We build machines to order for mine operators whose oil sands tailings ponds will not carry a person.
We need an unmanned amphibious rover on four driven screws, run by radio from the shore.

1. About ten a year, each for a single customer. Our shop welds and machines. It has no press dies beyond simple forming blocks, and two people do the assembly.
2. It must float in fresh water, cross mud at 1 m/s and hard ground at 12 km/h, with no refit in between.
3. It carries 91 kg. Our sampling frame has eight M8 screws in four pairs, 48 mm within a pair. The pairs' centres form a rectangle of 456 mm (in line with the pairs) by 380 mm. The frame needs 48 V and Ethernet.
4. With full payload it stays afloat after a single puncture of a float.
5. Empty mass is at most 500 kg. With everything fitted it stands on a trailer bed 2.45 m wide and 2.75 m long.
6. On hard ground, nothing but the screws comes within 140 mm of the surface.
7. It works an 8 hour shift on one charge. Our shore charger gives 48 V at 50 A and must refill it within 10 hours, without the rover being opened.
8. It tows gear with 2 inch ball couplers, at a pull of up to 3,500 N.
9. Without power it holds on a 10 degree slope, fully loaded, yet can be freed by hand for recovery.
10. It can be stopped at either end and by radio, to ISO 13849 PL d.
11. Abrasive slurry and hose washing must not reach bearings or electrics.
12. Cameras and antennas ride on top. They need a guard that takes 500 N in any direction at its top, because people will grab it. A lit marker must reach at least 2.4 m above the ground.

The designer's answer:

**What the pond and the trailer ask**

I reckon with 458 kg empty, so 549 kg or 5,386 N loaded. There is no suspension, so on rough ground two diagonal screws may carry everything, 2,690 N each. The worst stone lies under the outer end of the full-height flight, 923 mm from the rover's middle. The inner bearings sit at 78 mm and the outer one at 1,010 mm, so the outer one takes (923 − 78)/(1,010 − 78) = 91%, about 2,440 N.

**Floating on the screws**

The screws are the floats. A drum 480 mm across and 658 mm long holds 119 litres and each cone 13, so four screws displace about 580 litres. Their flights and the sealed feet of the legs bring this to about 610, against 549 kg. Drums of 400 mm would give about 400 litres, and the rover would sink to its hull.

The skins are 3 mm 5052 aluminium. Drums in 2 mm steel would add about 30 kg, over half of the reserve.

For punctures I weigh foam against cells. Foam at 30 kg/m³ costs 17 kg, hides leaks and rules out any later welding on a drum, since hot foam gives off poisonous gas. Cells must be small, because a hole across a divider opens two of them: with three cells of 39 litres in a drum that lets in 78 kg, more than the reserve of about 58 kg. Five 1.5 mm dividers therefore make six cells of 19 litres in each drum, and each cone is a cell of its own. Every cell has a plug for testing and draining.

**A thread that also has to roll**

The lead is 840 mm, which at 120 rpm gives 1.68 m/s before slip. A 500 mm lead would need no slip at all to reach 1 m/s.

Three starts put the crests 280 mm apart. The full-height flight is 662 mm long, so at least two crests always touch hard ground. Two starts would sometimes leave one, and the rover would rock.

The two screws of a side have opposite hands. In mud they turn against each other, so their rolling cancels and their thrust adds. On hard ground all four turn one way, and 2π × 0.32 m × 2 rev/s = 4.0 m/s.

**One leg between two screws**

A motor and gearbox measure 306 mm together. On the screws' own axes two sets need 612 mm, where the screws stand 278 mm apart. That adds 334 mm, makes the rover 2.82 m long, and puts the motors under water.

Instead, one leaning box leg on each side carries two chains up to motors whose cases stay above 680 mm. The drum tops are at 560 mm. The leg is welded 6061. Its sides start at 12.7 mm and are faced to 12 mm after welding, so both bearing seats are true.

**Torque, from motor to mud**

- Need: the 10 degree slope asks 935 N × 0.32 m / 4 = 75 N m per screw. A 3,500 N tow asks 280 N m.
- Motor and gearbox: 8.4 N m × 25 × 0.9 = 189 N m rated, with 335 N m at the current limit. The gearbox is rated at 230 N m, 368 N m peak.
- Chain: duplex 12B on 15 teeth pulls 335/0.0458 = 7.3 kN at the peak. A jack screw slides the whole drive unit up 13 mm to tension it.
- Shaft: the 32 mm hexagon in 304 stainless sees 5.3 × 335,000/32³ = 54 MPa of shear.
- Thrust: up to 2π × 335/0.84 = 2.5 kN, taken both ways by two taper roller bearings at the leg.

**The outer end has to give**

A second fixed bearing would fight every welding error. The outer end therefore has a self-aligning bearing on an axle that can float 4 mm each way, with shims at the strut.

To its 2,440 N of weight the peak drive adds 0.91 × 335/0.32 = 950 N sideways, 2,620 N together. The clamped joint there needs about 2,620 N × 67 mm / 7 mm = 25 kN to stay shut, which puts only 102 MPa in an M20 thread. The strut arm, a solid 32 × 38 mm bar, carries 2,290 N × 198 mm / 7,700 mm³ = 59 MPa where its stay joins. The bearing lies 79 mm inside the arm's plane, which adds 1,280 N × 79 mm / 6,490 mm³ = 16 MPa. Welded 6061 yields at about 105 MPa, so the arm bears peak torque with all the weight on two screws. A box with 4 mm walls would save 3 kg on the four arms, but would see 122 MPa. Jolts and weld fatigue are not in this sum and must be worked out before release; until then the operator must go slowly on rough ground.

Mud meets a greased gap first at both ends. Behind it is a cassette seal at the drive end and two lip seals at the outer end.

**Dry bays in an open hull**

The lower frame is mostly 76 mm square tube with its underside at 630 mm, and the upper frame mostly 38 mm round tube. Two sealed end bays hold the batteries and control gear. The middle is open, with the payload's pads above it and the four sealed motor controllers along its sides, and the decks drain into it. Each hatch coaming stands 1 mm above the tubes round it, so standing water spills before it reaches the lid seal.

**Energy, stops and cables**

Two batteries of 4.55 kWh run a mean draw of 1.1 kW for 8.3 hours. A single 53 kg pack in one bay, 638 mm from the middle, would upset trim by 330 N m, so each bay gets one. Both charge through a capped socket in 190 Ah / 50 A = 3.8 hours.

A two-channel relay reads both buttons and the radio receiver. It opens the contactor, the controllers' torque inputs and the only supply of the spring brakes. No cable crosses a turning joint. One conduit climbs beside a guard brace to the roof.

**Towing through the leg**

The ball's centre is 206 mm below the hitch beam's axis, so 3,500 N gives 721 N m and 37 MPa in the 64 × 5 mm tube. A doubler leads it into the leg's side plates. The bolted-on drop hitch is steel, and its ball plate sees about 120 MPa at the ball's hole.

**Work that suits ten a year**

Sheet and plate are laser-cut. Drums are rolled with one seam and cones are spun. Flights are flat ring sectors pressed to pitch on simple blocks. Tubes are sawn and notched with hole saws. End rings are faced and bored on one axis after the screw is welded, because welding moves them. Motors, gearboxes, chains, bearings, seals and batteries are bought, and so are the electronics, apart from one small safety board of our own.

**Building and opening it**

1. Weld the screws, each drum's dividers from the middle outward, and leak-test them; weld the hull, legs and guard in jigs.
2. Dowel and bolt on the legs, then fit the electrics.
3. Bolt in the bearing housings and close the chains through the leg's window and open foot.
4. Fit screws, axles and struts, then the motors.
5. Close the legs; add hitch, guard and batteries.

For service, the leg has a cover above and a sump cover below, and a screw comes off once its strut and the bolts at its drive end are undone.

**Check against the brief**

- Ten a year: simple tools met, with the flights pressed on blocks. The assembly hours for two people are still to be worked out.
- Hard ground: speed met, 14.5 km/h; the strut arms bear the peak torque on rough ground, jolts and fatigue aside. Mud at 1 m/s: to be tested; it allows 40% slip.
- Payload, frame pattern, 48 V and Ethernet: met. M8 pairs at 48 mm stand 456 by 380 mm apart, and the payload rails see 223 N × 172 mm / 906 mm³ = 42 MPa, against 105 at the welds.
- Puncture: to be tested. A hole across a divider floods two cells, which take 39 kg of a loaded reserve of about 58, and one between a drum and its cone lets in 19 + 13 = 32 kg, so by weight the rover stays afloat, but only up to 477 kg empty; above that, mass must come off. The heel was estimated at 23 degrees for 39 kg of water at a drum's end, but with the rover 12 kg lighter, so it will be somewhat more. Before release it is to be measured at full payload, with the two outer cells of one drum filled through their plugs.
- Mass: to be weighed. A piece-by-piece estimate gives 458 kg, 8% under the limit, which leaves only about 58 kg of loaded reserve. Beyond the 477 kg that a puncture allows, mass must not grow.
- Trailer: met, 2,195 mm wide and 2,490 mm long with shackles swung out.
- Ground clearance: met, 163 mm under the leg skids.
- Eight hours: to be tested, since it rests on the mean draw and leaves 3% for cold and ageing. If that falls short, it needs larger batteries, which may add at most 19 kg, or a puncture could sink the rover. Recharge: met, 3.8 hours.
- Tow: to be tested. Torque and hitch suffice for short pulls in line with the hitch, but 3,500 N asks the flights to grip with 65% of the loaded weight, or 78% of the empty. A lasting 3,500 N is missed: the rated torque sustains about 2,360 N, and the motors' thermistors cut a longer hard pull. Motors and gearboxes must be rated for 280 N m at each screw, unless the buyer confirms that such pulls are short. In mud the rover moves across the hitch; its side load and 3,500 N × 1.13 m = 3,955 N m of yaw are not yet worked out.
- Slope: met across the screws, where it asks about 3 N m of each 9 N m brake, and a lever frees each one. Along the screws it rests on the flights' grip, to be tested.
- Stops: the relay is rated PL d; the whole chain is to be validated.
- Slurry and washing: to be tested.
- Guard: to be tested. Pushed sideways, the upper part of a hoop sees about 125 N × 628 mm / 906 mm³ = 87 MPa with its braces left out, if four legs share the push. A grab at one corner, lengthwise or downward needs its own sum before release, braces included. Marker: met, 2,688 mm.

I accept three nuisances. Some sprockets may need hand fitting on their hexagons. Laser-cut edges need breaking by hand. Two M5 button screws differ by only 2 mm in length and can be mixed up.

design.py (build123d, millimetres) builds the pieces and their assembly, and ends with product, the parts list, where each made piece names the folder of its shop programs. Its other words: bodies: what moves as one, the first standing still; joins: how the copies of a body hold; joints: a tree, each at 0 in the pose drawn; couples: gears, screws, belts and cables; rolls: how it runs on the floor; cables: drawn only; order: each copy with the way it comes from, and how far; show: about six seconds of the product at work; along: threaded on before the wire is fixed; carries: the load of its use; yearly: how many are made in a year; spec: the ratings, loads, sizes and flows of such a product; drives: what moves each axis; tools: tool points with their payload; unit: two parts of one bought reducer or screw. Part 1 of 5:

FILE: design.py
"""Four-screw amphibious tailings . x runs across it, toward the hitch; y along the screws; the front is at -y."""
import math

from build123d import *


def sin(angle):
    return math.sin(math.radians(angle))


def cos(angle):
    return math.cos(math.radians(angle))


def tan(angle):
    return math.tan(math.radians(angle))


def circle(radius, count, start=0):
    return [(radius * cos(start + 360 * k / count), radius * sin(start + 360 * k / count)) for k in range(count)]


def grid(x, y):
    return [(x, y), (-x, y), (-x, -y), (x, -y)]


def at(x=0, y=0, z=0, up=(0, 0, 1), along=None):
    """A place whose z points along up."""
    return Plane((x, y, z), x_dir=along or ((0, 1, 0) if abs(up[0]) > 0.9 else (1, 0, 0)), z_dir=up).location


X, Y, Z = Vector(1, 0, 0), Vector(0, 1, 0), Vector(0, 0, 1)
PX, NX, PY, NY, PZ, NZ = (1, 0, 0), (-1, 0, 0), (0, 1, 0), (0, -1, 0), (0, 0, 1), (0, 0, -1)
PITCH = {3: 0.5, 4: 0.7, 5: 0.8, 6: 1, 8: 1.25, 10: 1.5, 12: 1.75, 20: 2.5}
CLEAR = {3: 3.4, 4: 4.5, 5: 5.5, 6: 6.6, 8: 9, 10: 11, 16: 17, 20: 21}
DRILL_POINT = 59  # half the angle of a drill's point
WASHER_M8 = 1.6  # ISO 7089

# Screws
HALF_TRACK, AXIS_Z = 710, 320
DRUM_R, DRUM_L, SKIN, DISC_T = 240, 658, 3, 2
CONE_L, CONE_ANGLE, CONE_BEND = 120, 46, 6
BARREL = DRUM_L / 2 + DISC_T  # from the screw's middle to the rim of a cone
CONE_RIM = CONE_L - SKIN * cos(CONE_ANGLE)
CONE_R = DRUM_R - CONE_RIM / tan(CONE_ANGLE)
DRIVE_END = 139  # from the leg's middle to the screw's inner face
RING_PROUD = 2  # the end rings stand clear of their seams, and are faced and bored on one axis after welding
SCREW_MID = DRIVE_END + RING_PROUD + CONE_L + BARREL
IDLER_END = 2 * SCREW_MID - DRIVE_END
LEAD, STARTS, FLIGHT_H, FLIGHT_T = 840, 3, 80, 5
TIP_HEIGHTS = (75, 73, 72, 71, 69, 64, 54, 37, 10)  # of the flight over the cone, at even steps
TIP_L, FLIGHT_GAP, TIP_GAP = 114, 0.3, 0.1  # a flight's fit-up for welding, over the drum and along it to each tip
HANDS = (1, -1, 1, -1)  # front right, rear right, rear left, front left; 1 is right-handed
PHASES = (24, 18, 70, 36)  # where a flight stands at the screw's middle, from the top
RING_D, RING_BORE, RING_PCR, RING_SEAT, RING_ROUGH, RING_LEAD_IN = 226, 160, 100, 12, 158, 1
DRIVE_BOLTS, IDLER_BOLTS = circle(RING_PCR, 8, 22.5), circle(RING_PCR, 6)
RING_DOWEL, RING_DOWEL_HOLE, RING_DOWEL_DEPTH = circle(RING_PCR, 1), 8.2, 13  # clocks the screw to its drive plate
BOSS_D, BOSS_SEAT, BOSS_L, PLUG_D, PLUG_L = 36, 28, 10, 10, 10  # port for welding gas, the leak test and draining
DIVIDER_T, DIVIDER_PLAY, DIVIDERS = 1.5, 0.3, [k * DRUM_L / 6 for k in (0, -1, 1, -2, 2)]  # six cells of 19 l: a hole across a divider floods two, which take two thirds of the loaded reserve
DRUM_DRAINS = [at(s * DRUM_R, 0, k * DRUM_L / 12, (s, 0, 0)) for s, k in ((-1, -5), (1, -3), (-1, -1), (-1, 1), (1, 3), (-1, 5))]  # a plug for each cell, on the side where it clears the flights of either hand
CONE_DRAIN_IN = 24  # from the rim; six plugs of a screw lie in one row, and two opposite
CONE_DRAIN = at(CONE_DRAIN_IN / tan(CONE_ANGLE) - DRUM_R, 0, CONE_RIM - CONE_DRAIN_IN, (-sin(CONE_ANGLE), 0, -cos(CONE_ANGLE)), PY)
DRIVE_RING_T, DRIVE_RING_FLOOR, DRIVE_THREAD, IDLER_RING_T, IDLER_THREAD = 27, 3, 17.5, 22, 14  # all bolt holes are blind, so that none lets water in
DRIVE_RING, IDLER_RING = ([(RING_D / 2 - 0.1, -t, 0.5), (RING_D / 2 - 0.1, 0)] for t in (DRIVE_RING_T, IDLER_RING_T))
RING_MOUTH = [(RING_ROUGH / 2, -RING_SEAT), (RING_BORE / 2, -RING_SEAT), (RING_BORE / 2, 0, RING_LEAD_IN)]
DRIVE_RING_BORE = [(0, DRIVE_RING_FLOOR - DRIVE_RING_T), (RING_ROUGH / 2, DRIVE_RING_FLOOR - DRIVE_RING_T), *RING_MOUTH]
IDLER_RING_BORE = [(RING_ROUGH / 2, -IDLER_RING_T), *RING_MOUTH]

# Legs: u points outward, v up the leg, w along the screws; the origin is on the screws' axis
LEAN = 13
CHAIN_PITCH, CHAIN_LINKS, TEETH = 19.05, 64, 15  # ISO 606 12B-2: 4.1 kN at the rated torque, 23 MPa in its joints
CHAIN_ROLLER, CHAIN_INSIDE, CHAIN_ROWS, CHAIN_OVER, CHAIN_H, CHAIN_WAIST = 12.07, 11.68, 19.46, 38.8, 16.13, 12.9
SPROCKET_R = CHAIN_PITCH / 2 / sin(180 / TEETH)
SPROCKET_OD, SPROCKET_T, SPROCKET_HUB, SPROCKET_L = 99.8, 10.8, 71, 35
CENTRES = (CHAIN_LINKS - TEETH) / 2 * CHAIN_PITCH
LEG_HALF, LEG_SIDE_T, LEG_WALL_T, LEG_OUTER_T, LEG_CAP_T, LEG_FOOT = 76, 12, 6, 8, 10, -126
LEG_TOP, LEG_INSIDE = CENTRES + 80, LEG_HALF - LEG_SIDE_T
LEG_PLATE, FACED_FROM = 12.7, -80  # sides, pad and sump frame are cut from 1/2 inch plate and faced after welding, the sides from this u outward
LEG_BORE, LEG_CHAMFER = 116, 0.8
SLIDE_W, SLIDE_TRAVEL, SLIDE_AT = 102, 14, 6  # the bell slides in a slot, from 1 down to 13 up, which takes up 2.1% of the chain
SLIDE_V = CENTRES + SLIDE_AT
KEY_NOTCH = 10  # in the bell's head, for the driver of its two lower bolts
CARTRIDGE_BOLTS, BELL_BOLTS = circle(67, 6, 30), grid(60, 53)
KEY_NOTCHES = [(u + math.copysign(SLIDE_TRAVEL / 2, u), v + SLIDE_AT) for u, v in BELL_BOLTS[2:]]
JACK, JACK_T, JACK_V, JACK_BOLT_U, JACK_SCREW_L = (56, 16), 16, CENTRES - 86, 19, 40  # a screw under each bell sets the chain, and backs the bell's bolts
SUMP_T, SUMP_WINDOW, SUMP_BOLTS = 8, (112, 100), [*grid(63, 57), (0, 57), (-63, 0), (0, -57), (63, 0)]  # opens the foot of the leg, under the skid
SUMP_FRAME_T = 12  # one plate under walls and sides, welded round the outside, so that no seam lies under its gasket
WALL_FOOT = LEG_FOOT + SUMP_FRAME_T
COVER_FOOT, COVER_T, GASKET_T, GASKET_GAP = 276, 5, 1.5, 1.2
COVER_U, COVER_SEAT = LEG_HALF - 1, COVER_FOOT - 2  # from this v up, wall, sides and their bevelled seams are milled as one face after welding
COVER_ROWS = [292 + 52 * k for k in range(5)]
EDGE_W = LEG_HALF - LEG_SIDE_T / 2
COVER_ENDS = [(0, COVER_FOOT + 12), (0, LEG_TOP - 14)]
COVER_BOLTS = [(w, v) for w in (-EDGE_W, EDGE_W) for v in COVER_ROWS] + COVER_ENDS
WINDOW_W, WINDOW_FOOT, WINDOW_TOP = 104, 302, 514
COVER_THREAD, SKID_THREAD = 11, 11
SKID_W, SKID_T, SKID_R, SKID_GAP, SKID_ROWS, SKID_DRAIN = 230, 3, 4, 15, (-45, -98), 16
MOUNT_HALF, MOUNT_TOP, MOUNT_T, PAD_T = 115, 826, 15, 12
MOUNT_BOLTS = [(y, z) for y in (-98, 98) for z in (655, 730, 805)]
MOUNT_DOWELS = [(y, 767) for y in (-98, 98)]  # they aim the leg; the jig for the struts' holes locates on them

# Shafts and their housings, as (radius, w, chamfer)
SPROCKET_W, WASHER_T, WASHER_D, END_THREAD = 14, 5, 48, 24
SHAFT_END = SPROCKET_W + 1  # the end bolt clamps the sprocket against the shoulder of the journal
CHAIN_W = SPROCKET_W + (CHAIN_ROWS + SPROCKET_T) / 2
SHIM_W, SHIM_T = SPROCKET_W + SPROCKET_L, 2
TAPER_BORE, TAPER_OD, TAPER_T, TAPER_CUP = 40, 68, 19, 14.5  # ISO 355 32008
JOURNAL_R, SEAT_R = (TAPER_BORE + 0.02) / 2, (TAPER_OD - 0.03) / 2  # m6 and N7
SEAT_A, SEAT_B = SHIM_W + SHIM_T + TAPER_T, 86  # backs of the two outer rings
COLLAR_W = SEAT_B + TAPER_T
HUB_HEX, HUB_PLAY, HUB_D = 32, 0.05, 36.5  # the sprockets sit on hexagons, whose flanks bear 60 MPa at the peak torque
SEAL_D, SEAL_OD, SEAL_T, SEAL_W, SEAL_SLEEVE, SEAL_LIP = 50, 72, 12, 106, 1.5, 0.6  # the lips are bent back by 0.6 on their sleeve
NIPPLE_W, NIPPLE_TURN, NIPPLE_THREAD, GREASE_WAY, GREASE_R = 98, 60, 8, 3, 45  # grease is pumped in ahead of the seal, and drives the grit out of the labyrinth
FLANGE_R, FLANGE_W, PLATE_W, PILOT_D = 55, 119, 129, 40
FLANGE_BOLTS, FLANGE_DOWEL, DOWEL_D, DOWEL_SLIP = circle(41, 6), circle(41, 1, 30), 8, 8.05
SHAFT_NOSE = [(HUB_D / 2, SHAFT_END, 1), (HUB_D / 2, SHIM_W), (JOURNAL_R, SHIM_W, 0.5), (JOURNAL_R, COLLAR_W)]
DRIVE_SHAFT = [*SHAFT_NOSE, (SEAL_D / 2, COLLAR_W, 1.5), (SEAL_D / 2, FLANGE_W), (FLANGE_R, FLANGE_W, 0.5), (FLANGE_R, PLATE_W, 0.5), (PILOT_D / 2 - 0.02, PLATE_W), (PILOT_D / 2 - 0.02, PLATE_W + 6, 1)]
CARTRIDGE_NOSE, BELL_NOSE = ([(44, 54, 1), (44, LEG_INSIDE + 1), (r, LEG_INSIDE + 1, 1), (r, LEG_HALF)] for r in (LEG_BORE / 2 - 0.03, SLIDE_W / 2 - 0.1))
HOUSING_SEATS = [(SEAT_R, 54, 1), (SEAT_R, SEAT_A), (30.5, SEAT_A), (30.5, SEAT_B), (SEAT_R, SEAT_B)]
FLANGE_TOP = LEG_HALF + 12
CARTRIDGE = [*CARTRIDGE_NOSE, (75, LEG_HALF, 0.5), (75, FLANGE_TOP, 1), (FLANGE_R, FLANGE_TOP), (FLANGE_R, FLANGE_W - 1, 1)]
CARTRIDGE_BORE = [*HOUSING_SEATS, (SEAT_R, SEAL_W, 0.5), (SEAL_OD / 2, SEAL_W), (SEAL_OD / 2, FLANGE_W - 1, 0.8)]
PLATE_R, SPIGOT_R, SPIGOT_L = 112, RING_BORE / 2 - 0.04, 10
CORD, GROOVE_DEPTH, GROOVE_W, GROOVE_AT = 3, 2.4, 4, 5  # O-rings on the spigots of idler hub and cartridge, and under the bell's flange, squeezed by a fifth
HUB_CORD, HOUSING_CORD, HUB_GROOVE, HOUSING_GROOVE = 155, 111, RING_BORE / 2 - GROOVE_DEPTH, LEG_BORE / 2 - GROOVE_DEPTH
BELL_CORD = 122
BELL_GROOVE = [BELL_CORD + CORD + s * GROOVE_W for s in (-1, 1)]  # its two diameters
LIP_W = 108  # the drive plate's rim reaches back over the cartridge as a labyrinth
DRIVE_PLATE = [(61, LIP_W, 0.5), (61, PLATE_W), (PLATE_R, PLATE_W, 1), (PLATE_R, DRIVE_END, 0.5), (SPIGOT_R, DRIVE_END), (SPIGOT_R, DRIVE_END + SPIGOT_L, 1)]
DRIVE_PLATE_BORE = [(FLANGE_R + 1, LIP_W, 0.5), (FLANGE_R + 1, PLATE_W), (PILOT_D / 2, PLATE_W, 0.5), (PILOT_D / 2, PLATE_W + 8), (0, PLATE_W + 8)]
BELL_R, BELL_END, BELL_BASE, BELL_HEAD, BELL_HEAD_T, GEAR_PILOT, GEAR_THREAD = 67, 234, 148, 136, 22, 110, 14
BELL = [*BELL_NOSE, (94, LEG_HALF), (94, FLANGE_TOP), (BELL_R, FLANGE_TOP), (BELL_R, BELL_END - BELL_HEAD_T), (76, BELL_END - BELL_HEAD_T), (76, BELL_END)]
BELL_BORE = [*HOUSING_SEATS, (SEAT_R, COLLAR_W + 3, 1), (GEAR_PILOT / 2, COLLAR_W + 3), (GEAR_PILOT / 2, BELL_END, 1)]
BELL_RELIEF = (BELL_R - 6, COLLAR_W + 5, BELL_END - BELL_HEAD_T - 4)  # radius, from, to
STUB_D, STUB_W, STUB_L, STUB_KEY = 32, 113, 58, (10, 8, 50, 5)  # as the gearbox's shaft; key DIN 6885 A: wide, high, long, depth in the shaft
STUB_KEY_W = STUB_W + STUB_L / 2
JACK_SHAFT = [*SHAFT_NOSE, (24, COLLAR_W, 0.5), (24, STUB_W, 0.5), (STUB_D / 2 - 0.015, STUB_W), (STUB_D / 2 - 0.015, STUB_W + STUB_L, 1)]
COUPLING_L, COUPLING_R, COUPLING_PLAY, KEYWAY_OVER, KEY_PLAY = 116.5, 25, 0.5, 3.3, 0.04
COUPLING, COUPLING_BORE = [(COUPLING_R, 0, 1), (COUPLING_R, COUPLING_L, 1)], [(STUB_D / 2, 0, 0.5), (STUB_D / 2, COUPLING_L, 0.5)]
END_WASHER, END_WASHER_BORE = [(WASHER_D / 2, 0, 0.5), (WASHER_D / 2, WASHER_T, 0.5)], [(6.5, 0), (6.5, WASHER_T)]
TEST_BOSS = [(BOSS_SEAT / 2 - 0.2, -DISC_T, 0.5), (BOSS_SEAT / 2 - 0.2, 0), (BOSS_D / 2, 0), (BOSS_D / 2, BOSS_L, 1)]

# Idler end, measured outward from the screw's outer face
IDLER_T, IDLER_BORE, IDLER_OD, IDLER_WIDE, IDLER_SEAT = 8, 30, 62, 20, -45  # self-aligning bearing 2206-2RS
IDLER_SEAL_OD, IDLER_SEAL_T, IDLER_SEAL_AT, IDLER_LIP = 68, 7, -14, 0.4  # two radial seals, lips outward, pressed against a shoulder; the axle slides through them
IDLER_SEAT_R, CIRCLIP_SLOT, CIRCLIP_AT = (IDLER_OD - 0.03) / 2, 2.15, IDLER_SEAT + IDLER_WIDE  # groove for DIN 472 62 x 2
CIRCLIP_T = 2  # ring thickness
CIRCLIP_LUG = 7.3  # height of the lugs, across the ring
CIRCLIP_B = 5.5  # ring's width opposite the gap
CIRCLIP_HOLE = 2.5  # plier holes
CIRCLIP_GROOVE = 65  # groove diameter
CIRCLIP_GAP = 8.1  # gap between the lugs, fitted
GUARD_D, GUARD_AT, GUARD_TOP, GUARD_BORE, GUARD_TIGHT = 72, 1, IDLER_T, 42, 0.08  # flush with the hub, so that its nipple clears the strut over the whole float; its bore lets the axle lean by 1.2 degrees
GUARD_NIPPLE, GUARD_NIPPLE_TURN = [(28, 0)], 30  # keeps the room behind the guard full of grease; it is angled, and points outward between two of the hub's screws
AXLE_FLOAT, EYE_BORE = 4, 25  # each way: the axle slides in its bearing and seals, and is clamped in the wide eye wherever the screw runs free
IDLER_BOSS_R, IDLER_FLOOR = 40, IDLER_SEAT - 2 * AXLE_FLOAT
IDLER_HUB = [(IDLER_BOSS_R, IDLER_FLOOR - 4, 2), (IDLER_BOSS_R, -SPIGOT_L), (SPIGOT_R, -SPIGOT_L, 1), (SPIGOT_R, 0), (PLATE_R, 0, 0.5), (PLATE_R, IDLER_T, 1)]
IDLER_HUB_BORE = [(0, IDLER_FLOOR), (25, IDLER_FLOOR), (25, IDLER_SEAT), (IDLER_SEAT_R, IDLER_SEAT), (IDLER_SEAT_R, IDLER_SEAL_AT, 0.5), (IDLER_SEAL_OD / 2, IDLER_SEAL_AT),
                  (IDLER_SEAL_OD / 2, GUARD_AT, 0.8), (GUARD_D / 2, GUARD_AT), (GUARD_D / 2, IDLER_T, 0.5)]
SEAL_GUARD, SEAL_GUARD_BORE = ([(d / 2, GUARD_AT, 0.5), (d / 2, GUARD_TOP, 0.5)] for d in (GUARD_D + GUARD_TIGHT, GUARD_BORE))
AXLE_LAND, AXLE_THREAD, AXLE_FLATS, AXLE_PIN, EYE_AT, EYE_T = 40, 20, 36, 16, 28, 32
AXLE_SHIMS, AXLE_SHIM_T = 3, 1  # none to six take up the error of the welded hull and strut, and leave the float to their flexing
AXLE_START, AXLE_SHOULDER, AXLE_SEAT, AXLE_FLATS_AT = IDLER_FLOOR + AXLE_FLOAT, CIRCLIP_AT + AXLE_FLOAT, EYE_AT - AXLE_SHIMS * AXLE_SHIM_T, GUARD_TOP + AXLE_FLOAT
AXLE_JOURNAL_R, AXLE_TRACK = IDLER_BORE / 2 - 0.01, AXLE_SHOULDER + 5  # a cone leads the lips on to the hardened and ground track
AXLE_STUD = EYE_AT + EYE_T + 32
AXLE_CLIP, AXLE_TIP = AXLE_STUD + 5, AXLE_STUD + 11
AXLE = [(AXLE_JOURNAL_R, AXLE_START, 1), (AXLE_JOURNAL_R, AXLE_SHOULDER), (AXLE_LAND / 2 - 2, AXLE_SHOULDER), (AXLE_LAND / 2, AXLE_TRACK), (AXLE_LAND / 2, AXLE_SEAT, 0.5),
        (AXLE_THREAD / 2, AXLE_SEAT), (AXLE_THREAD / 2, AXLE_STUD - 2), (AXLE_PIN / 2, AXLE_STUD), (AXLE_PIN / 2, AXLE_TIP, 1)]
CLIP_HOLE, AXLE_CLIP_HOLE = 4, at(AXLE_PIN / 2, 0, AXLE_CLIP, PX)

# Gearbox, motor and fan, along w
RATIO, GEAR_R, GEAR_FLANGE, GEAR_PCR = 25, 55, BELL_END + 13, 65
GEAR_BOLTS = circle(GEAR_PCR, 4, 45)
MOTOR_FACE, MOTOR_BACK, FINS_FROM, FINS_TO, SHIELD_R, FIN_R, FINS = 395, 535, 417, 520, 88, 92, 60
ADAPTER_T, MOTOR_BOLTS, MOTOR_SHAFT, MOTOR_KEY = 15, circle(78, 4), 19, (6, 6, 28, 3.5)
CRADLE_R, CRADLE_ANGLE, CRADLE_T = 81, 35, 6
CRADLE_HOLES = grid(CRADLE_R * cos(CRADLE_ANGLE), CRADLE_R * sin(CRADLE_ANGLE))
PHASE_GLAND, SENSOR_SOCKET, BOX_W, PHASE_GLAND_D, PHASE_GLAND_L = (-110, 0), (-101, -26), 499, 34, 24  # the phases leave the motor through an M32 gland
TERMINAL_BOX = [(-92.5, -38), (-92.5, 38), (-108, 38), (-128, 10), (-128, -10), (-108, -38)]
TIE_SCREWS, BOX_SCREWS = circle(CRADLE_R, 6, 0), [(-102, -30), (-119, 0), (-102, 30)]
BRAKE_R, RELEASE_D, RELEASE_BOSS, RELEASE_R, RELEASE_L, RELEASE_TURN = 48, 8, 22, 96, 56, 36  # a quarter turn of a lever under each motor holds its brake open, for recovery and service
RELEASE = at(0, -RELEASE_R, FINS_FROM + RELEASE_BOSS / 2, NY, PZ)
FAN_S, FAN_T, FAN_BORE, FAN_HUB, FAN_U, FAN_V, FAN_HOLES = 140, 25, 135, 44, 8, 102, grid(62.25, 62.25)  # set outward, to clear the side panel as the bell slides up
FAN_W, GUARD_BAR, GUARD_PITCH = (MOTOR_FACE + MOTOR_BACK) / 2, 2.5, 10
COWL_FLANGE, COWL_WALL = 3, 2.5
COWL_ROWS = [(-66, 56, 68), (-40, 56, 68), (-14, 56, 64), (12, 55, 55), (36, 53, 39), (52, 50, 22), (63, 45, 6)]  # along, half width, height

# Hull
FRAME, FRAME_WALL, FRAME_Z, RAIL_X, HULL_END, CAP_T = 76, 3, 630, 432, 1127, 12
FRAME_TOP, FRAME_MID = FRAME_Z + FRAME, FRAME_Z + FRAME / 2
RAIL_IN, RAIL_OUT, BEAM_Y = RAIL_X - FRAME / 2, RAIL_X + FRAME / 2, HULL_END - FRAME / 2
TUBE, TUBE_WALL, THIN_TUBE, THIN_WALL, TOP_X, TOP_Y, TOP_Z = 38, 3, 25, 2.5, 495, 945, 924
TOP_NODE, FOOT_NODE = Vector(TOP_X, -TOP_Y, TOP_Z), Vector(440, -1095, FRAME_TOP)
BAY_Y, CROSS_W, PAYLOAD_X, PAYLOAD_Y = 470, 38, 228, 362
PAYLOAD_PAD, PAYLOAD_PAD_T, PAYLOAD_PAD_Y, PAYLOAD_BOLTS = (72, 40), 12, 190, [(-24, 0), (24, 0)]  # a payload is bolted down by eight M8, above the cross tubes
PAYLOAD_Z = TOP_Z + THIN_TUBE / 2 + PAYLOAD_PAD_T
FLOOR_T, FLOOR_Z, DRAIN_AT = 2.5, FRAME_TOP - 3, (0, -1015)
BULKHEAD_T, RIM_T, DECK_T, RIM_OUT, RIM_W, PANEL_T = 2, 5, 3, 10, 28, 2
SEAL_SHEET, SEAL_GAP = 1, 0.8  # sealing rings are squeezed by a fifth
PANEL_FOAM, PANEL_GAP, PANEL_BAND, SPACER_D, SPACER_EAR = 5, 3.2, 8, 10, 18  # a narrow band of soft closed-cell foam; a spacer at each screw stops the panel with it squeezed by 36%
PANEL_RIB_T, END_RIB_H, SIDE_RIB_H, PANEL_RIB_GAP = 3, 50, 30, 6  # a rib behind each lower edge, which has no screws, keeps 27% of squeeze in its middle
PANEL_OUT = RIM_OUT + PANEL_GAP + PANEL_T
RIM_EDGE, DECK_EDGE = (math.sqrt((TUBE / 2) ** 2 - (RIM_OUT - t) ** 2) for t in (RIM_T, DECK_T))  # from a tube's axis to the edge of a rim
POST_Y, POST_T, POST_TOP, POST_THREAD = 45, 12, 900, 14
SPREADER_HALF, SPREADER_FOOT, SPREADER_T, SPREADER_ROWS = 345, 690, 4, (730, 876)
BAY_TUBE_Z = TOP_Z + RIM_OUT - DECK_T - THIN_TUBE / 2  # the deck runs over this tube, and drains into the open bay
COAMING_W, COAMING_H = 10, 10  # it stands higher than the tubes round the deck
LID_HALF, LID_FROM, LID_TO, LID_LAND, LID_T, LID_BOLT_IN = 436, 491, 924, 32, 2.5, 13  # the lid overhangs its coaming by 22, for the fingers
LID_FOAM, LID_SEAL, LID_SHOULDER, LID_THREAD = 5, 3.3, 12, 10  # the screws' shoulders stop the lid with its foam squeezed by a third
LID_RIB_T, LID_RIB_H, LID_RIB_AT = 2, 22, (LID_HALF - LID_LAND - 8, (LID_TO - LID_FROM) / 2 - LID_LAND - 8)
LID_Y, LID_Z = (LID_FROM + LID_TO) / 2, TOP_Z + RIM_OUT + COAMING_H + LID_SEAL
THUMB_SEAT = -LID_T - LID_SEAL - COAMING_H
LID_BOLTS = [(LID_BOLT_IN - LID_HALF, 0), (LID_HALF - LID_BOLT_IN, 0), *grid(210, (LID_TO - LID_FROM) / 2 - LID_BOLT_IN)]
DROP = FOOT_NODE - TOP_NODE
END_SLOPE, SIDE_SLOPE = math.degrees(math.atan(DROP.Y / DROP.Z)), math.degrees(math.atan(DROP.X / DROP.Z))
END_H, SIDE_H = math.hypot(DROP.Y, DROP.Z), math.hypot(DROP.X, DROP.Z)
END_PLANE = at(0, -TOP_Y, TOP_Z, (0, -cos(END_SLOPE), sin(END_SLOPE)))
SIDE_PLANE = at(*TOP_NODE, (cos(SIDE_SLOPE), 0, -sin(SIDE_SLOPE)), PY)
END_OPENING = [(-FOOT_NODE.X, -END_H), (FOOT_NODE.X, -END_H), (TOP_X, 0), (-TOP_X, 0)]
SIDE_L = TOP_Y - BAY_Y + 5
SIDE_OPENING = [(DROP.Y, -SIDE_H), (SIDE_L, -SIDE_H), (SIDE_L, 0), (0, 0)]
END_BOLTS = [(208 * k, -33) for k in range(-2, 3)] + [(s * x, y) for s in (1, -1) for x, y in ((448, -64), (414, -228))]
SIDE_BOLTS = [(62 + 192 * k, -33) for k in range(3)] + [(-7, -70), (-87, -190), (SIDE_L - 17, -190)]
STOP_AT, STOP_HOLE, STOP_TRAVEL = (303, -148), 22.3, 4.5
ISOLATOR_AT, ISOLATOR_HOLE, ISOLATOR_BOLTS, WHIP_GLAND_AT = (-237, -148), 52, [(-40, 0), (40, 0)], (375, -185)  # on the rear panel
ISOLATOR_STUDS, STUD_D, STUD_H = {"common": (16, 0), "front": (-12, -13), "rear": (-12, 13)}, 16, 18

# Struts, tow lugs
CHEEK_L, CHEEK_T, CHEEK_PITCH, CHEEK_ROWS, NUT_PLATE_T = 165, 10, 50, (655, 690), 12
CHEEK_Y = HULL_END - CHEEK_L / 2
CHEEK_BOLTS = [(k * CHEEK_PITCH, z - FRAME_MID) for z in CHEEK_ROWS for k in (-1, 0, 1)]
ANGLE_W, ANGLE_H, ANGLE_T = 76, 48, 6
ANGLE_X, ANGLE_Z = RAIL_OUT + CHEEK_T + ANGLE_T, FRAME_Z - ANGLE_T
ARM_ANGLE, ARM_W, EYE_W, EYE_NECK, EYE_CHAMFER = 50.5, 38, 52, 34, 0.5
ARM_WAY = Vector(-cos(ARM_ANGLE), 0, sin(ARM_ANGLE))
HUB = Vector(HALF_TRACK, -BEAM_Y, AXIS_Z)
ARM_TOP = HUB + ARM_WAY * ((ANGLE_Z - AXIS_Z) / ARM_WAY.Z)
STAY, STAY_WALL, STAY_ANGLE, CLAMP_X, CLAMP_W, CLAMP_H, CLAMP_T, SOLE_T, CLAMP_THREAD = 25, 2.5, 22, 164, 100, 68, 12, 8, 14
CLAMP_BOLTS, SOLE_BOLTS, CRUSH_D, CRUSH_WALL = grid(24, 19), grid(38, (FRAME + CLAMP_T) / 2), 14, 2.5
WEB_L, WEB_T = 100, 6
LUG_BOLTS, LUG_PLATE_T, LUG_T, LUG_REACH, LUG_R, SHACKLE_PIN = grid(26, 26), 8, 20, 25, 21, 16

# Cage
CAGE, CAGE_WALL, CAGE_BEND, BRACE, BRACE_WALL = 25, 2.5, 75, 22, 2
PAD_Z, CAGE_PAD_T, CAGE_FOOT_T = TOP_Z + TUBE / 2, 8, 5
CAGE_Z, CAGE_X, ROOF_X, ROOF_Z = PAD_Z + CAGE_PAD_T + CAGE_FOOT_T, 490, 385, 1398
HOOP_Y, KNEE_Y, KNEE_Z, ROOF_Y, ROOF_BAR_Y, BRACE_Y = 932, 824, 1117, 266, 255, 577
CAGE_PAD, CAGE_PAD_X, CAGE_PAD_BOLTS = (66, 84), 478, [(-22, -16), (-22, 16)]
CAGE_PAD_YS = (HOOP_Y - 12, BRACE_Y)
WHIP_AT, WHIP_TAB, WHIP_TAB_X, WHIP_TAB_T, WHIP_FOOT, WHIP_L, WHIP_TWIST = (-518, 1029), (72, 60), -506, 12, 170, 1800, 120
ROOF_HALF, ROOF_T, ROOF_BOLTS, TAB_T = (392, 264), 5, grid(356, 212), 6
ROOF_TOP = ROOF_Z + CAGE / 2 + ROOF_T
LONG_ANTENNAS, SHORT_ANTENNAS, THICK_ANTENNAS = [(-360, -150), (360, 150)], [(-360, 70), (360, -70)], [(-170, -202), (170, 202)]
ANTENNA_LEAN, MAST_BOLTS, THICK_BOLTS = 6.5, [(0, -24), (0, 24)], [(0, -37), (0, 37)]
CAMERAS = [(-35, -243, 0), (280, -243, 0), (-224, -243, 0), (365, 52, 90), (-365, -52, 270), (35, 243, 180)]  # x, y, turned from the front
CAMERA_BOLTS = [(0, 29)]
DOME_AT, DOME_BOLTS, DECK_CAMERA_AT, DECK_CAMERA_BOLTS = (-90, -140), [(-60, 0), (60, 0)], (280, -50), [(0, -14), (0, 14)]
RADIO_Y, RADIO_SIZE, RADIO_GAP, RADIO_BOLTS = -80, (376, 300, 72), 10, [(x, y + 40) for x, y in grid(175, 70)]
GNSS_BOLTS, GNSS_PLATE_T, GNSS_SOCKET, SADDLE_T, SADDLE_H, SADDLE_GAP = grid(30, 21), 4, (63, 0, 16), 10, 16.5, 1
ROOF_LEADS = [  # where a lead leaves its unit, its corners above the roof plate, the last in a window, and the y of its port on the radio box
    ([(-343, -150, 34), (-300, -150, 34)], -155), ([(-343, 70, 34), (-300, 70, 34), (-262, -30, 14)], -30), ([(-344, -52, 21), (-295, -52, 21)], -55),
    ([(-191, -182, 14), (-240, -130, 14)], -130), ([(-224, -222, 21), (-224, -205, 21), (-262, -180, 21)], -180), ([(-132, -109, 14), (-150, -96, 14), (-240, -105, 14)], -105),
    ([(35, 222, 21), (35, 200, 21), (-238, 150, 9), (-238, -80, 9)], -80), ([(-35, -222, 21), (-35, -200, 21), (240, -155, 12)], -155), ([(280, -222, 21), (280, -180, 21)], -180),
    ([(343, -70, 34), (320, -70, 34), (265, -130, 20)], -130), ([(344, 52, 21), (315, 52, 21), (295, 8, 21)], -30), ([(343, 150, 34), (300, 150, 34), (262, 8, 20)], -5),
    ([(199, 202, 14), (225, 202, 14), (240, 20, 14)], 20)]
OTHER_PORTS = {"front antenna": (1, -205), "rear antenna": (1, 45), "deck camera": (1, -55)}

# Hitch, on the right leg
HITCH_Z, HITCH_ARM, HITCH_WALL, HITCH_END = 560, 64, 5, 905
DOUBLER, DOUBLER_T, DOUBLER_V = (140, 84), 12, 226  # leads the pull of the hitch into the sides of the leg
HITCH_PLATE, HITCH_X, HITCH_BOLTS, HITCH_FLANGE_T, HITCH_PLATE_T = (190, 120), 888, grid(65, 47), 12, 8
HITCH_SEAT = HITCH_Z - HITCH_ARM / 2 - HITCH_FLANGE_T
HITCH_TOP = HITCH_SEAT - HITCH_PLATE_T
SHANK, SHANK_WALL, SHANK_FROM, DROP_X, SLEEVE, SLEEVE_WALL, SLEEVE_L = 50.8, 3, 835, 1040, 64, 6, 118  # 2 inch hitch shank
BALL_Z, BALL_XS, BALL_PLATE, BALL_PLATE_X, BALL_PLATE_T = 300, (965, 1130), (300, 70), 1015, 15
POST_DRAIN = 20  # in the ball plate; it lets the water out of the open post
RECEIVER_FROM, RECEIVER_TO, RECEIVER_PIN_X, SHANK_Z, GUSSET = 800, 915, 860, HITCH_TOP - SLEEVE / 2, 42
HITCH_PIN, HITCH_PIN_L, HITCH_PIN_END, CLIP_WIRE, CLIP_L, DROP_STEP = 16, 75, 6, 3.2, 60, 50  # clevis pins ISO 2341 with R-clips
HITCH_PINS = {"receiver pin": (RECEIVER_PIN_X, -35), "drop pin": (DROP_X, 70)}  # x, and the degrees by which the loop of the clip points up from +x

# Bays
BATTERY, BATTERY_Y, PAN_T, PAN_H, PAN_PLAY = (520, 220, 165), 638, 2, 30, 2
BATTERY_POLE, BATTERY_DATA, POLE_L = (70, 118), (-70, 95), 12
STRAP_W, STRAP_T, STRAP_R, STRAP_X, STRAP_BOLT_X = 40, 3, 4, 263.7, 290
STRAP_PAD_L, STRAP_PAD_T, STRAP_PAD_X, STRAP_GAP = 20, LID_FOAM, 245, LID_SEAL  # firm foam, squeezed by a third
TRAY, TRAY_T, TRAY_Y, BUFFER_H, TRAY_FEET = (540, 220), 4, 885, 15, grid(255, 95)
TRAY_Z = FLOOR_Z + BUFFER_H + TRAY_T
EAR_T = 3
UNITS = {  # length, width, height, then x and y on the tray
    "Computer": (150, 110, 52, -160, -40), "Network switch": (100, 60, 28, -15, -55), "Autopilot": (94, 46, 30, 97, -55), "Inertial unit": (60, 50, 26, 195, -55), "Junction box": (120, 80, 56, 150, 50),
    "Distribution block": (180, 76, 50, 0, 60), "Main fuse": (80, 56, 50, 195, -30), "Contactor": (60, 60, 50, 62, -30), "Safety relay": (45, 100, 60, -115, -42), "Converter": (90, 70, 32, -200, -40)}
UNIT_SOCKETS = {  # x, y and diameter on the unit's top
    "Computer": {"power": (55, 30, 12), "payload": (55, 0, 12), "network": (55, -30, 12)},
    "Network switch": {"computer": (-36, -12, 12), "power": (-12, 12, 10), "radio": (12, 12, 12), "autopilot": (36, -12, 12)},
    "Autopilot": {"network": (-34, -10, 10), "left bus": (-12, -10, 10), "power": (0, 11, 10), "right bus": (14, -10, 10), "inertial": (36, -10, 10)},
    "Inertial unit": {"autopilot": (-15, -10, 10), "antennas": (15, 10, 10)},
    "Junction box": {"computer": (-45, 22, 10), "switch": (-45, 0, 10), "network": (-45, -22, 12), "autopilot": (-10, -22, 10), "antennas": (18, -22, 10), "stop": (45, -22, 10),
                     "stop line": (45, 0, 10), "harness": (45, 22, 14), "battery": (18, 22, 10)},
    "Distribution block": {"rear minus": (0, 0, STUD_D), "front minus": (-45, 0, STUD_D), "monitor": (72, 22, 12), "charge": (72, -20, 14), "battery": (-72, 22, 10), "payload": (-72, 0, 12), "return": (-72, -22, 10)},
    "Main fuse": {"in": (26, 0, STUD_D), "brakes": (-20, 20, 8), "converter": (-4, 20, 8), "charge": (14, 20, 14)},
    "Contactor": {"coil": (0, -20, 10)},
    "Safety relay": {"rear stop": (-11, -38, 12), "contactor": (11, -13, 12), "brakes": (11, 12, 12), "left drives": (11, 37, 12), "supply": (11, -38, 12), "front stop": (-11, 12, 12), "right drives": (-11, 37, 12)},
    "Converter": {"plus": (28, 0, 10), "minus": (28, 22, 10), "out": (28, -22, 10)}}
BAR_STUDS = {"Main fuse": [(-26, 0)], "Contactor": [(17, 0), (-17, 0)], "Distribution block": [(45, 0)]}  # M8, all at one height, in the order that the current takes
BAR_PITCH, BAR_W, BAR_T, BAR_SEAT = 90, 25, 8, 3  # 200 mm2 of copper
FEED_SOCKETS, FEED_Z, SOCKET_L, POWER_GLAND = [(s, y) for s in (1, -1) for y in (17, -17)], 26, 10, 30  # the distribution block's four fused outputs, on its ends
BOARD, BOARD_T, BOARD_AT, BOARD_HOLES, STANDOFF_L = (100, 76), 1.6, (-28, -45), grid(45, 33), 10
BOARD_PLUGS, PLUG_H = {"supply": (38, 14), "pilot": (38, -14), "whip": (20, -28), "relay": (-24, -28), "harness": (-8, 30)}, 11
PHASE_THREAD, PHASE_PLUG, PHASE_NUT, PHASE_ELBOW, PHASE_TAIL, PHASE_DROOP = 48, 50, 56, 52, 65, 24  # an angled 120 A power plug, turned down toward its motor
CONTROLLER_SOCKETS = {  # end, y, height and diameter
    "phases": (1, 0, 33, PHASE_THREAD), "sensor": (1, -40, 16, 14), "stop in": (1, -40, 42, 14), "fan": (1, 40, 29, 12),
    "supply": (-1, 32, 29, POWER_GLAND), "stop link": (-1, 0, 46, 14), "bus in": (-1, -21, 18, 14), "bus out": (-1, -41, 18, 14)}
CONTROLLER, CONTROLLER_Y, CONTROLLER_Z, CONTROLLER_BOLTS = (190, 110, 66), 215, 812, grid(80, 62)
GLAND_D, CONDUIT_D, SMALL_GLAND_D = 25, 40, 16  # ISO 60423 entry threads
REAR_GLANDS = [(s * 305, z) for s in (1, -1) for z in (780, 844)] + [(s * x, 735) for s in (1, -1) for x in (315, 365)]
FRONT_GLANDS = [(s * x, 735) for s in (1, -1) for x in (315, 365)] + [(305, 837)]
FRONT_STOP_GLANDS, REAR_STOP_GLANDS = [(275, 735)], [(-275, 735), (-348, 852), (348, 772)]  # the front stop line, then the leads to the right and left controllers
CHARGE_AT, PAYLOAD_POWER_AT, PAYLOAD_DATA_AT = (225, 812), (-225, 812), (-225, 850)  # capped sockets that face the open bay
CHARGE_D, PAYLOAD_D, SOCKET_BACK, CHARGE_POLES = 40, 16, 18, {"plus": (0, 9, 10), "minus": (0, -9, 10), "pilot": (11, 0, 6)}
CONDUIT_AT, VENT_AT = (-RAIL_X, 838), (0, 885)
LOW_Z, LINK_X, HARNESS_X, FEED_X, STOP_X = FRONT_GLANDS[0][1], FRONT_GLANDS[1][0], FRONT_GLANDS[0][0], REAR_GLANDS[0][0], FRONT_STOP_GLANDS[0][0]
MAIN_D, LINK_D, FEED_D, PHASE_D = 20, 13, 17, 20  # over 120, 50, twin 16 and three times 16 mm2
HARNESS_D, STOP_D, CLEAT_Y, CLEAT_FOOT, CLEAT_BOLTS = 10, 6, 106, 5, [(-12, -7), (12, -7)]


# Features that many pieces share

LOW, HIGH = (Align.CENTER, Align.CENTER, Align.MIN), (Align.CENTER, Align.CENTER, Align.MAX)


def broken(profile, inside=False):
    """The points of a turned profile, with its chamfers worked in."""
    way = 1 if inside else -1
    ends = [(profile[0][0] + way * 9, profile[0][1]), *profile, (profile[-1][0] + way * 9, profile[-1][1])]
    points = []
    for before, (r, z, *chamfered), after in zip(ends, profile, ends[2:]):
        for other in (before, after) if chamfered else ():
            toward = Vector(other[0] - r, other[1] - z).normalized() * chamfered[0]
            points.append((r + toward.X, z + toward.Y))
        points += [] if chamfered else [(r, z)]
    return points


def section(outside, inside=()):
    """Half the section of a turned piece."""
    outer, inner = broken(outside), broken(inside, True) if inside else []
    first = [] if inner and inner[0][1] == outer[0][1] else [(0, outer[0][1])]
    last = [] if inner and inner[-1][1] == outer[-1][1] else [(0, outer[-1][1])]
    return Plane.XZ * Face(Wire.make_polygon(first + outer + last + inner[::-1]))


def disc(d, z0, z1, mode=Mode.ADD):
    with Locations((0, 0, z0)):
        Cylinder(d / 2, z1 - z0, align=LOW, mode=mode)


def block(x, y, z0, z1, mode=Mode.ADD):
    with Locations((0, 0, z0)):
        Box(x, y, z1 - z0, align=LOW, mode=mode)


def drill(spots, d, z0=-50, z1=50):
    with Locations(*spots):
        disc(d, z0, z1, Mode.SUBTRACT)


def drill_blind(places, d, depth):
    with Locations(*places):
        disc(d, -depth, 0, Mode.SUBTRACT)
        with Locations((0, 0, -depth)):
            Cone(0, d / 2, d / 2 / tan(DRILL_POINT), align=HIGH, mode=Mode.SUBTRACT)


def tap_blind(places, d, depth):
    drill_blind(places, d - PITCH[d], depth + 3 * PITCH[d])
    drill(places, d, -depth, 0)


def rectangle(x, y, r=0, centre=(0, 0)):
    face = Face.make_rect(x, y)
    return Pos(*centre) * (face.fillet_2d(r, face.vertices()) if r else face)


def polygon(points, r=0):
    face = Face(Wire.make_polygon(points))
    return face.fillet_2d(r, face.vertices()) if r else face


def round_face(d, centre=(0, 0)):
    return Pos(*centre) * Face(Wire.make_circle(d / 2))


def inset(points, margins):
    """An anticlockwise outline with each edge moved in by its margin."""
    corners = [Vector(p) for p in points]
    ways = [(b - a).normalized() for a, b in zip(corners, corners[1:] + corners[:1])]
    moved = [(p + Z.cross(way) * margin, way) for p, way, margin in zip(corners, ways, margins)]
    return [tuple(p + a * ((q - p).cross(b).Z / a.cross(b).Z))[:2] for (p, a), (q, b) in zip(moved[-1:] + moved, moved)]


def plate(outline, thickness, *holes, windows=()):
    """A flat piece, centred on z = 0; each of holes is (spots, diameter)."""
    with BuildPart() as flat:
        extrude(outline, thickness / 2, both=True)
        for window in windows:
            extrude(window, thickness, both=True, mode=Mode.SUBTRACT)
        for spots, d in holes:
            drill(spots, d)
    return flat.part


def turned(outside, inside=()):
    with BuildPart() as piece:
        revolve(section(outside, inside), Axis.Z)
    return piece.part


def sleeve(bore, outside, z0, z1):
    return turned([(outside / 2, z0), (outside / 2, z1)], [(bore / 2, z0), (bore / 2, z1)])


def keyway(key, shaft_d, w):
    wide, _, long, depth = key
    with BuildSketch(Plane((shaft_d / 2 - depth, 0, w), x_dir=PZ, z_dir=PX)) as slot:
        SlotOverall(long, wide)
    extrude(slot.sketch, 2 * depth, dir=PX, mode=Mode.SUBTRACT)


def hexagon(flats, z0, z1, mode=Mode.ADD):
    extrude(Pos(0, 0, z0) * polygon(circle(flats / 2 / cos(30), 6)), z1 - z0, dir=PZ, mode=mode)


def hub_flats():
    with PolarLocations((HUB_HEX - HUB_PLAY) / 2 + 5, 6, 30):
        block(10, HUB_HEX, SHAFT_END, SHIM_W, Mode.SUBTRACT)


def slot_face(d, travel, centre):
    """A slot that lies along y."""
    with BuildSketch(mode=Mode.PRIVATE) as slot:
        SlotCenterToCenter(travel, d, rotation=90)
    return Pos(*centre) * slot.face()


def cord_groove(r, z):
    add(sleeve(2 * r, 2 * (r + CORD), z - GROOVE_W / 2, z + GROOVE_W / 2), mode=Mode.SUBTRACT)


class Member:
    """A length of tube from a to b. Its piece lies along x from a. It is round (d) or square (w, h); an end is sawn on a plane, and may be notched with a hole saw for a tube whose axis it lies under."""

    def __init__(self, a, b, size, wall, start=None, end=None, up=PZ, r=0, under=0):
        a, b = Vector(a), Vector(b)
        way = (b - a).normalized()
        self.plane = Plane(a, x_dir=way, z_dir=Vector(up) - way * Vector(up).dot(way))
        self.place, self.size, self.wall, self.r, self.length = self.plane.location, size, wall, r, (b - a).length
        self.cuts, self.notches = [], []
        for x, out, how in ((0, -1, start), (self.length, 1, end)):
            normal = X
            if isinstance(how, list):  # notches: (the other tube's axis, the saw's diameter, how far past the node it cuts)
                axes = [self.local(axis) for axis, _, _ in how]
                self.notches += [(X * x + Z * under, axis, d, past) for axis, (_, d, past) in zip(axes, how)]
                normal = (X - axes[0] * axes[0].X).normalized() if len(how) == 1 else X
                x -= out * 0.2 * how[0][1] / normal.X  # the thin ears are trimmed
            elif how is not None:
                normal = self.local(how)
            self.cuts.append((x, normal * math.copysign(1, normal.X)))

    def local(self, way):
        return self.plane.to_local_coords(self.plane.origin + Vector(way).normalized())

    def make(self, *holes):
        with BuildPart() as tube:
            with BuildSketch(Plane.YZ.offset(-100)):
                if isinstance(self.size, tuple):
                    add(rectangle(*self.size, self.r))
                    if self.wall:  # without a wall it is a solid bar
                        add(rectangle(*(s - 2 * self.wall for s in self.size), max(self.r - self.wall, 0)), mode=Mode.SUBTRACT)
                else:
                    Circle(self.size / 2)
                    Circle(self.size / 2 - self.wall, mode=Mode.SUBTRACT)
            extrude(amount=self.length + 200)
            for (x, normal), keep in zip(self.cuts, (Keep.TOP, Keep.BOTTOM)):
                split(bisect_by=Plane((x, 0, 0), z_dir=normal), keep=keep)
            for node, axis, d, past in self.notches:
                drill_blind([Plane(node + axis * 60, z_dir=axis).location], d, 60 + past)
            for places, d, depth in holes:
                drill(places, d, -depth, 0)
        return tube.part


THROUGH = 60  # a notch that is cut right through


def notch(axis, d):
    return [(axis, d, THROUGH)]


# Screws


def make_drum():
    with BuildPart() as drum:
        Cylinder(DRUM_R, DRUM_L)
        Cylinder(DRUM_R - SKIN, DRUM_L, mode=Mode.SUBTRACT)
        drill(DRUM_DRAINS, BOSS_SEAT, -2 * SKIN, SKIN)
    return drum.part


def make_drum_bulkhead():
    return plate(round_face(2 * DRUM_R), DISC_T)


def make_drum_divider():
    return plate(round_face(2 * (DRUM_R - SKIN) - DIVIDER_PLAY), DIVIDER_T)


def make_test_boss():
    return turned(TEST_BOSS, [(PLUG_D / 2, -DISC_T), (PLUG_D / 2, BOSS_L)])


def cone_inside(start):
    """The line of the cone's inner face, from the radius start to the rim."""
    corner = CONE_R - SKIN * tan(CONE_ANGLE / 2)
    return FilletPolyline((start, SKIN), (corner, SKIN), (DRUM_R - SKIN * sin(CONE_ANGLE), CONE_L), radius=CONE_BEND)


def make_cone():
    with BuildPart() as cone:
        with BuildSketch(Plane.XZ):
            with BuildLine():
                cone_inside(RING_D / 2)
                offset(amount=SKIN, side=Side.RIGHT)
            make_face()
        revolve(axis=Axis.Z)
        drill([CONE_DRAIN], BOSS_SEAT, -2 * SKIN, SKIN)
    return cone.part

def end_ring(outside, inside, bolts, d, depth, dowels=()):
    with BuildPart() as ring:
        revolve(section(outside, inside), Axis.Z)
        tap_blind([Pos(*spot) for spot in bolts], d, depth)
        for spot in dowels:
            drill_blind([Pos(*spot)], RING_DOWEL_HOLE, RING_DOWEL_DEPTH)
    return ring.part


def make_drive_ring():
    """A closed cup, so that the screw floats whatever seeps past the drive plate."""
    return end_ring(DRIVE_RING, DRIVE_RING_BORE, DRIVE_BOLTS, 10, DRIVE_THREAD, RING_DOWEL)


def make_idler_ring():
    return end_ring(IDLER_RING, IDLER_RING_BORE, IDLER_BOLTS, 8, IDLER_THREAD)


def twist(z):
    return Rot(0, 0, 360 * z / LEAD)


def rise(r):
    """Half the thickness of a flight, measured along the screw."""
    return FLIGHT_T / 2 * math.hypot(1, LEAD / (2 * math.pi * r))


def flight_section(z, inner, outer):
    return twist(z) * Plane.XZ.location * polygon([(inner, z - rise(inner)), (outer, z - rise(outer)), (outer, z + rise(outer)), (inner, z + rise(inner))])


def make_right_flight():
    with BuildPart() as flight:
        loft([flight_section((BARREL - TIP_GAP) * (k / 18 - 1), DRUM_R + FLIGHT_GAP, DRUM_R + FLIGHT_H) for k in range(37)])
    return flight.part


def make_left_flight():
    return mirror(make_right_flight(), Plane.XZ)


def tip_rows():
    """z, inner and outer radius of the flight on a cone."""
    for k, height in enumerate(TIP_HEIGHTS):
        z = BARREL + TIP_L * k / (len(TIP_HEIGHTS) - 1)
        on_cone = CONE_R + (BARREL + CONE_L - z) / tan(CONE_ANGLE)
        inner = on_cone + rise(on_cone) / tan(CONE_ANGLE)
        yield z, inner, inner + height


def make_right_flight_tip():
    with BuildPart() as tip:
        loft([flight_section(*row) for row in tip_rows()])
    return tip.part


def make_left_flight_tip():
    return mirror(make_right_flight_tip(), Plane.XZ)


def make_drive_plate():
    with BuildPart() as hub:
        revolve(section(DRIVE_PLATE, DRIVE_PLATE_BORE), Axis.Z)
        drill(DRIVE_BOLTS + FLANGE_BOLTS, CLEAR[10], PLATE_W, DRIVE_END + SPIGOT_L)
        drill(FLANGE_DOWEL, DOWEL_SLIP, PLATE_W, DRIVE_END + SPIGOT_L)
        drill(RING_DOWEL, DOWEL_D, PLATE_W, DRIVE_END)
    return hub.part


def make_idler_hub():
    with BuildPart() as hub:
        revolve(section(IDLER_HUB, IDLER_HUB_BORE), Axis.Z)
        cord_groove(HUB_GROOVE, -GROOVE_AT)
        disc(CIRCLIP_GROOVE, CIRCLIP_AT, CIRCLIP_AT + CIRCLIP_SLOT, Mode.SUBTRACT)
        drill(IDLER_BOLTS, CLEAR[8])
    return hub.part


def make_seal_guard():
    with BuildPart() as guard_ring:
        revolve(section(SEAL_GUARD, SEAL_GUARD_BORE), Axis.Z)
        drill(GUARD_NIPPLE, 6)
    return guard_ring.part


def make_axle():
    with BuildPart() as axle:
        revolve(section(AXLE), Axis.Z)
        with GridLocations(0, AXLE_FLATS + 10, 1, 2):  # spanner flats
            block(AXLE_LAND, 10, AXLE_FLATS_AT, AXLE_SEAT, Mode.SUBTRACT)
        drill([AXLE_CLIP_HOLE], CLIP_HOLE)
    return axle.part


def make_axle_shim():
    return plate(round_face(AXLE_LAND), AXLE_SHIM_T, ([(0, 0)], CLEAR[AXLE_THREAD]))


def make_drive_shaft():
    with BuildPart() as shaft:
        revolve(section(DRIVE_SHAFT), Axis.Z)
        hub_flats()
        tap_blind([at(z=SHAFT_END, up=NZ)], 12, END_THREAD)
        drill(FLANGE_BOLTS, 10, FLANGE_W, PLATE_W)
        drill(FLANGE_DOWEL, DOWEL_D, FLANGE_W, PLATE_W)
    return shaft.part


NIPPLE = Rot(0, 0, NIPPLE_TURN) * at(FLANGE_R, 0, NIPPLE_W, PX)
GREASE_MOUTH = Pos(*circle(GREASE_R, 1, NIPPLE_TURN)[0], FLANGE_W - 1)


def make_cartridge():
    with BuildPart() as cartridge:
        revolve(section(CARTRIDGE, CARTRIDGE_BORE), Axis.Z)
        cord_groove(HOUSING_GROOVE, LEG_HALF - GROOVE_AT)
        drill(CARTRIDGE_BOLTS, CLEAR[8], LEG_HALF, FLANGE_TOP)
        tap_blind([NIPPLE], 6, NIPPLE_THREAD)
        drill_blind([GREASE_MOUTH], GREASE_WAY, FLANGE_W - 1 - NIPPLE_W)
    return cartridge.part


def make_end_washer():
    return turned(END_WASHER, END_WASHER_BORE)


# Drive units


def make_jack_shaft():
    with BuildPart() as shaft:
        revolve(section(JACK_SHAFT), Axis.Z)
        hub_flats()
        keyway(STUB_KEY, STUB_D, STUB_KEY_W)
        tap_blind([at(z=SHAFT_END, up=NZ)], 12, END_THREAD)
    return shaft.part


def make_coupling():
    with BuildPart() as coupling:
        revolve(section(COUPLING, COUPLING_BORE), Axis.Z)
        with Locations(((STUB_D / 2 + KEYWAY_OVER) / 2, 0)):
            block(STUB_D / 2 + KEYWAY_OVER, STUB_KEY[0] + KEY_PLAY, 0, COUPLING_L, Mode.SUBTRACT)
    return coupling.part


def make_bell():
    with BuildPart() as bell:
        revolve(section(BELL, BELL_BORE), Axis.Z)
        disc(2 * BELL_RELIEF[0], *BELL_RELIEF[1:], Mode.SUBTRACT)
        for side, z0, z1 in ((BELL_BASE, LEG_HALF, FLANGE_TOP), (BELL_HEAD, BELL_END - BELL_HEAD_T, BELL_END)):  # both flanges are squared
            with PolarLocations(side / 2 + 20, 4):
                block(40, 200, z0, z1, Mode.SUBTRACT)
        for spot in BELL_BOLTS:
            extrude(Pos(0, 0, LEG_HALF) * slot_face(CLEAR[8], SLIDE_TRAVEL, spot), FLANGE_TOP - LEG_HALF, dir=PZ, mode=Mode.SUBTRACT)
        with BuildSketch(Plane.XY.offset(BELL_END)), Locations(*KEY_NOTCHES):
            SlotCenterToCenter(SLIDE_TRAVEL, KEY_NOTCH)
        extrude(amount=-BELL_HEAD_T, mode=Mode.SUBTRACT)
        tap_blind([Pos(*spot, BELL_END) for spot in GEAR_BOLTS], 8, GEAR_THREAD)
    return bell.part


JACK_HOLES = [at(s * JACK_BOLT_U, -JACK[1] / 2, 0, NY) for s in (1, -1)]


def make_jack_block():
    with BuildPart() as jack:
        add(plate(rectangle(*JACK), JACK_T, ([(0, 0)], 8)))
        drill(JACK_HOLES, CLEAR[8])
    return jack.part


def guard():
    """The fan's opening, with bars that keep fingers out."""
    with BuildSketch(mode=Mode.PRIVATE) as opening:
        Circle(FAN_BORE / 2)
        with GridLocations(GUARD_PITCH, 0, 13, 1):
            Rectangle(GUARD_BAR, FAN_S, mode=Mode.SUBTRACT)
    return opening.sketch


def make_fan_cradle():
    """z is the motor's axis, from its middle; y points up the leg, and x outward."""
    half = (MOTOR_BACK - MOTOR_FACE) / 2
    eye, opening = Vector(CRADLE_HOLES[0]), guard()
    with BuildPart() as cradle:
        with BuildSketch(Plane.XZ.offset(-FAN_V)):
            with Locations((FAN_U, 0)):
                RectangleRounded(FAN_S + 8, 2 * (half + CRADLE_T), 3)
                add(opening, mode=Mode.SUBTRACT)
        extrude(amount=6)
        with BuildSketch(Plane.XY.offset(half), Plane.XY.offset(-half - CRADLE_T)):  # horns, down to the end shields
            for s in (1, -1):
                SlotArc(Edge.make_three_point_arc((s * 65 + FAN_U, FAN_V - 7), (s * 75 + FAN_U / 2, 72), (s * eye.X, eye.Y)), 11)
        extrude(amount=CRADLE_T)
        drill(CRADLE_HOLES[:2], CLEAR[5], -100, 100)
        with Locations(*[at(x + FAN_U, FAN_V, z, PY) for x, z in FAN_HOLES]):
            disc(11, -16, 0)
            disc(3.3, -14, 0, Mode.SUBTRACT)
    return cradle.part


def cowl_body(wall):
    """The scoop over the fan; with a wall, the room inside it."""
    arches = []
    for y, half, high in COWL_ROWS[:-1] if wall else COWL_ROWS:
        y, half, high = y - wall * (y < -60), half - wall, high - wall * (1.6 if y > 0 else 1)
        crown = [(half * a, y, COWL_FLANGE / 2 + high * b) for a, b in ((-1, 0), (-0.9, 0.55), (-0.66, 0.93), (0, 1), (0.66, 0.93), (0.9, 0.55), (1, 0))]
        foot = Wire.make_polygon([crown[-1], (half, y, 1 - 2 * bool(wall)), (-half, y, 1 - 2 * bool(wall)), crown[0]], close=False)
        arches.append(Wire([Edge.make_spline([Vector(p) for p in crown], parameters=list(range(7))), *foot.edges()]))
    return Solid.make_loft(arches)


def make_fan_cowl():
    with BuildPart() as cowl:
        extrude(rectangle(FAN_S + 6, FAN_S + 6, 6), COWL_FLANGE)
        add(cowl_body(0))
        add(cowl_body(COWL_WALL), mode=Mode.SUBTRACT)
        with GridLocations(GUARD_PITCH, 0, 11, 1):
            block(GUARD_BAR, FAN_S, 0, COWL_FLANGE - 1)
        drill(FAN_HOLES, CLEAR[4])
    return cowl.part


# Legs


def on_leg(x, z):
    """u and v of a point of the right side."""
    x, z = x - HALF_TRACK, z - AXIS_Z
    return x * cos(LEAN) + z * sin(LEAN), z * cos(LEAN) - x * sin(LEAN)


PAD_X = RAIL_OUT + MOUNT_T + PAD_T
LEG_OUTLINE = [(LEG_HALF, WALL_FOOT), (LEG_HALF, LEG_TOP), (-LEG_HALF, LEG_TOP), on_leg(PAD_X, MOUNT_TOP), on_leg(PAD_X, FRAME_Z), (-LEG_HALF, 300), (-LEG_HALF, WALL_FOOT)]
JACK_BOLTS = [(s * JACK_BOLT_U, JACK_V) for s in (1, -1)]
SLIDE_BOLTS = [(u, SLIDE_V + v) for u, v in BELL_BOLTS]
LEG_BOLTS = CARTRIDGE_BOLTS + SLIDE_BOLTS + JACK_BOLTS
LEG_SEATS = [round_face(LEG_BORE), slot_face(SLIDE_W, SLIDE_TRAVEL, (0, SLIDE_V))]
COVER_TAPS = [at(COVER_U, v, 0, PX) for v in COVER_ROWS]
SKID_TAPS = [at(s * LEG_HALF, v, 0, (s, 0, 0)) for s in (1, -1) for v in SKID_ROWS]
WINDOW = rectangle(WINDOW_W, WINDOW_TOP - WINDOW_FOOT, 12, (0, (WINDOW_FOOT + WINDOW_TOP) / 2))
LEG_WALL = rectangle(2 * LEG_INSIDE, LEG_TOP - WALL_FOOT, centre=(0, (LEG_TOP + WALL_FOOT) / 2))
WALL_SEAT = COVER_U - LEG_HALF + LEG_OUTER_T / 2
LEG_CAP = rectangle(2 * LEG_HALF - LEG_WALL_T - LEG_OUTER_T, 2 * LEG_INSIDE, centre=((LEG_WALL_T - LEG_OUTER_T) / 2, 0))
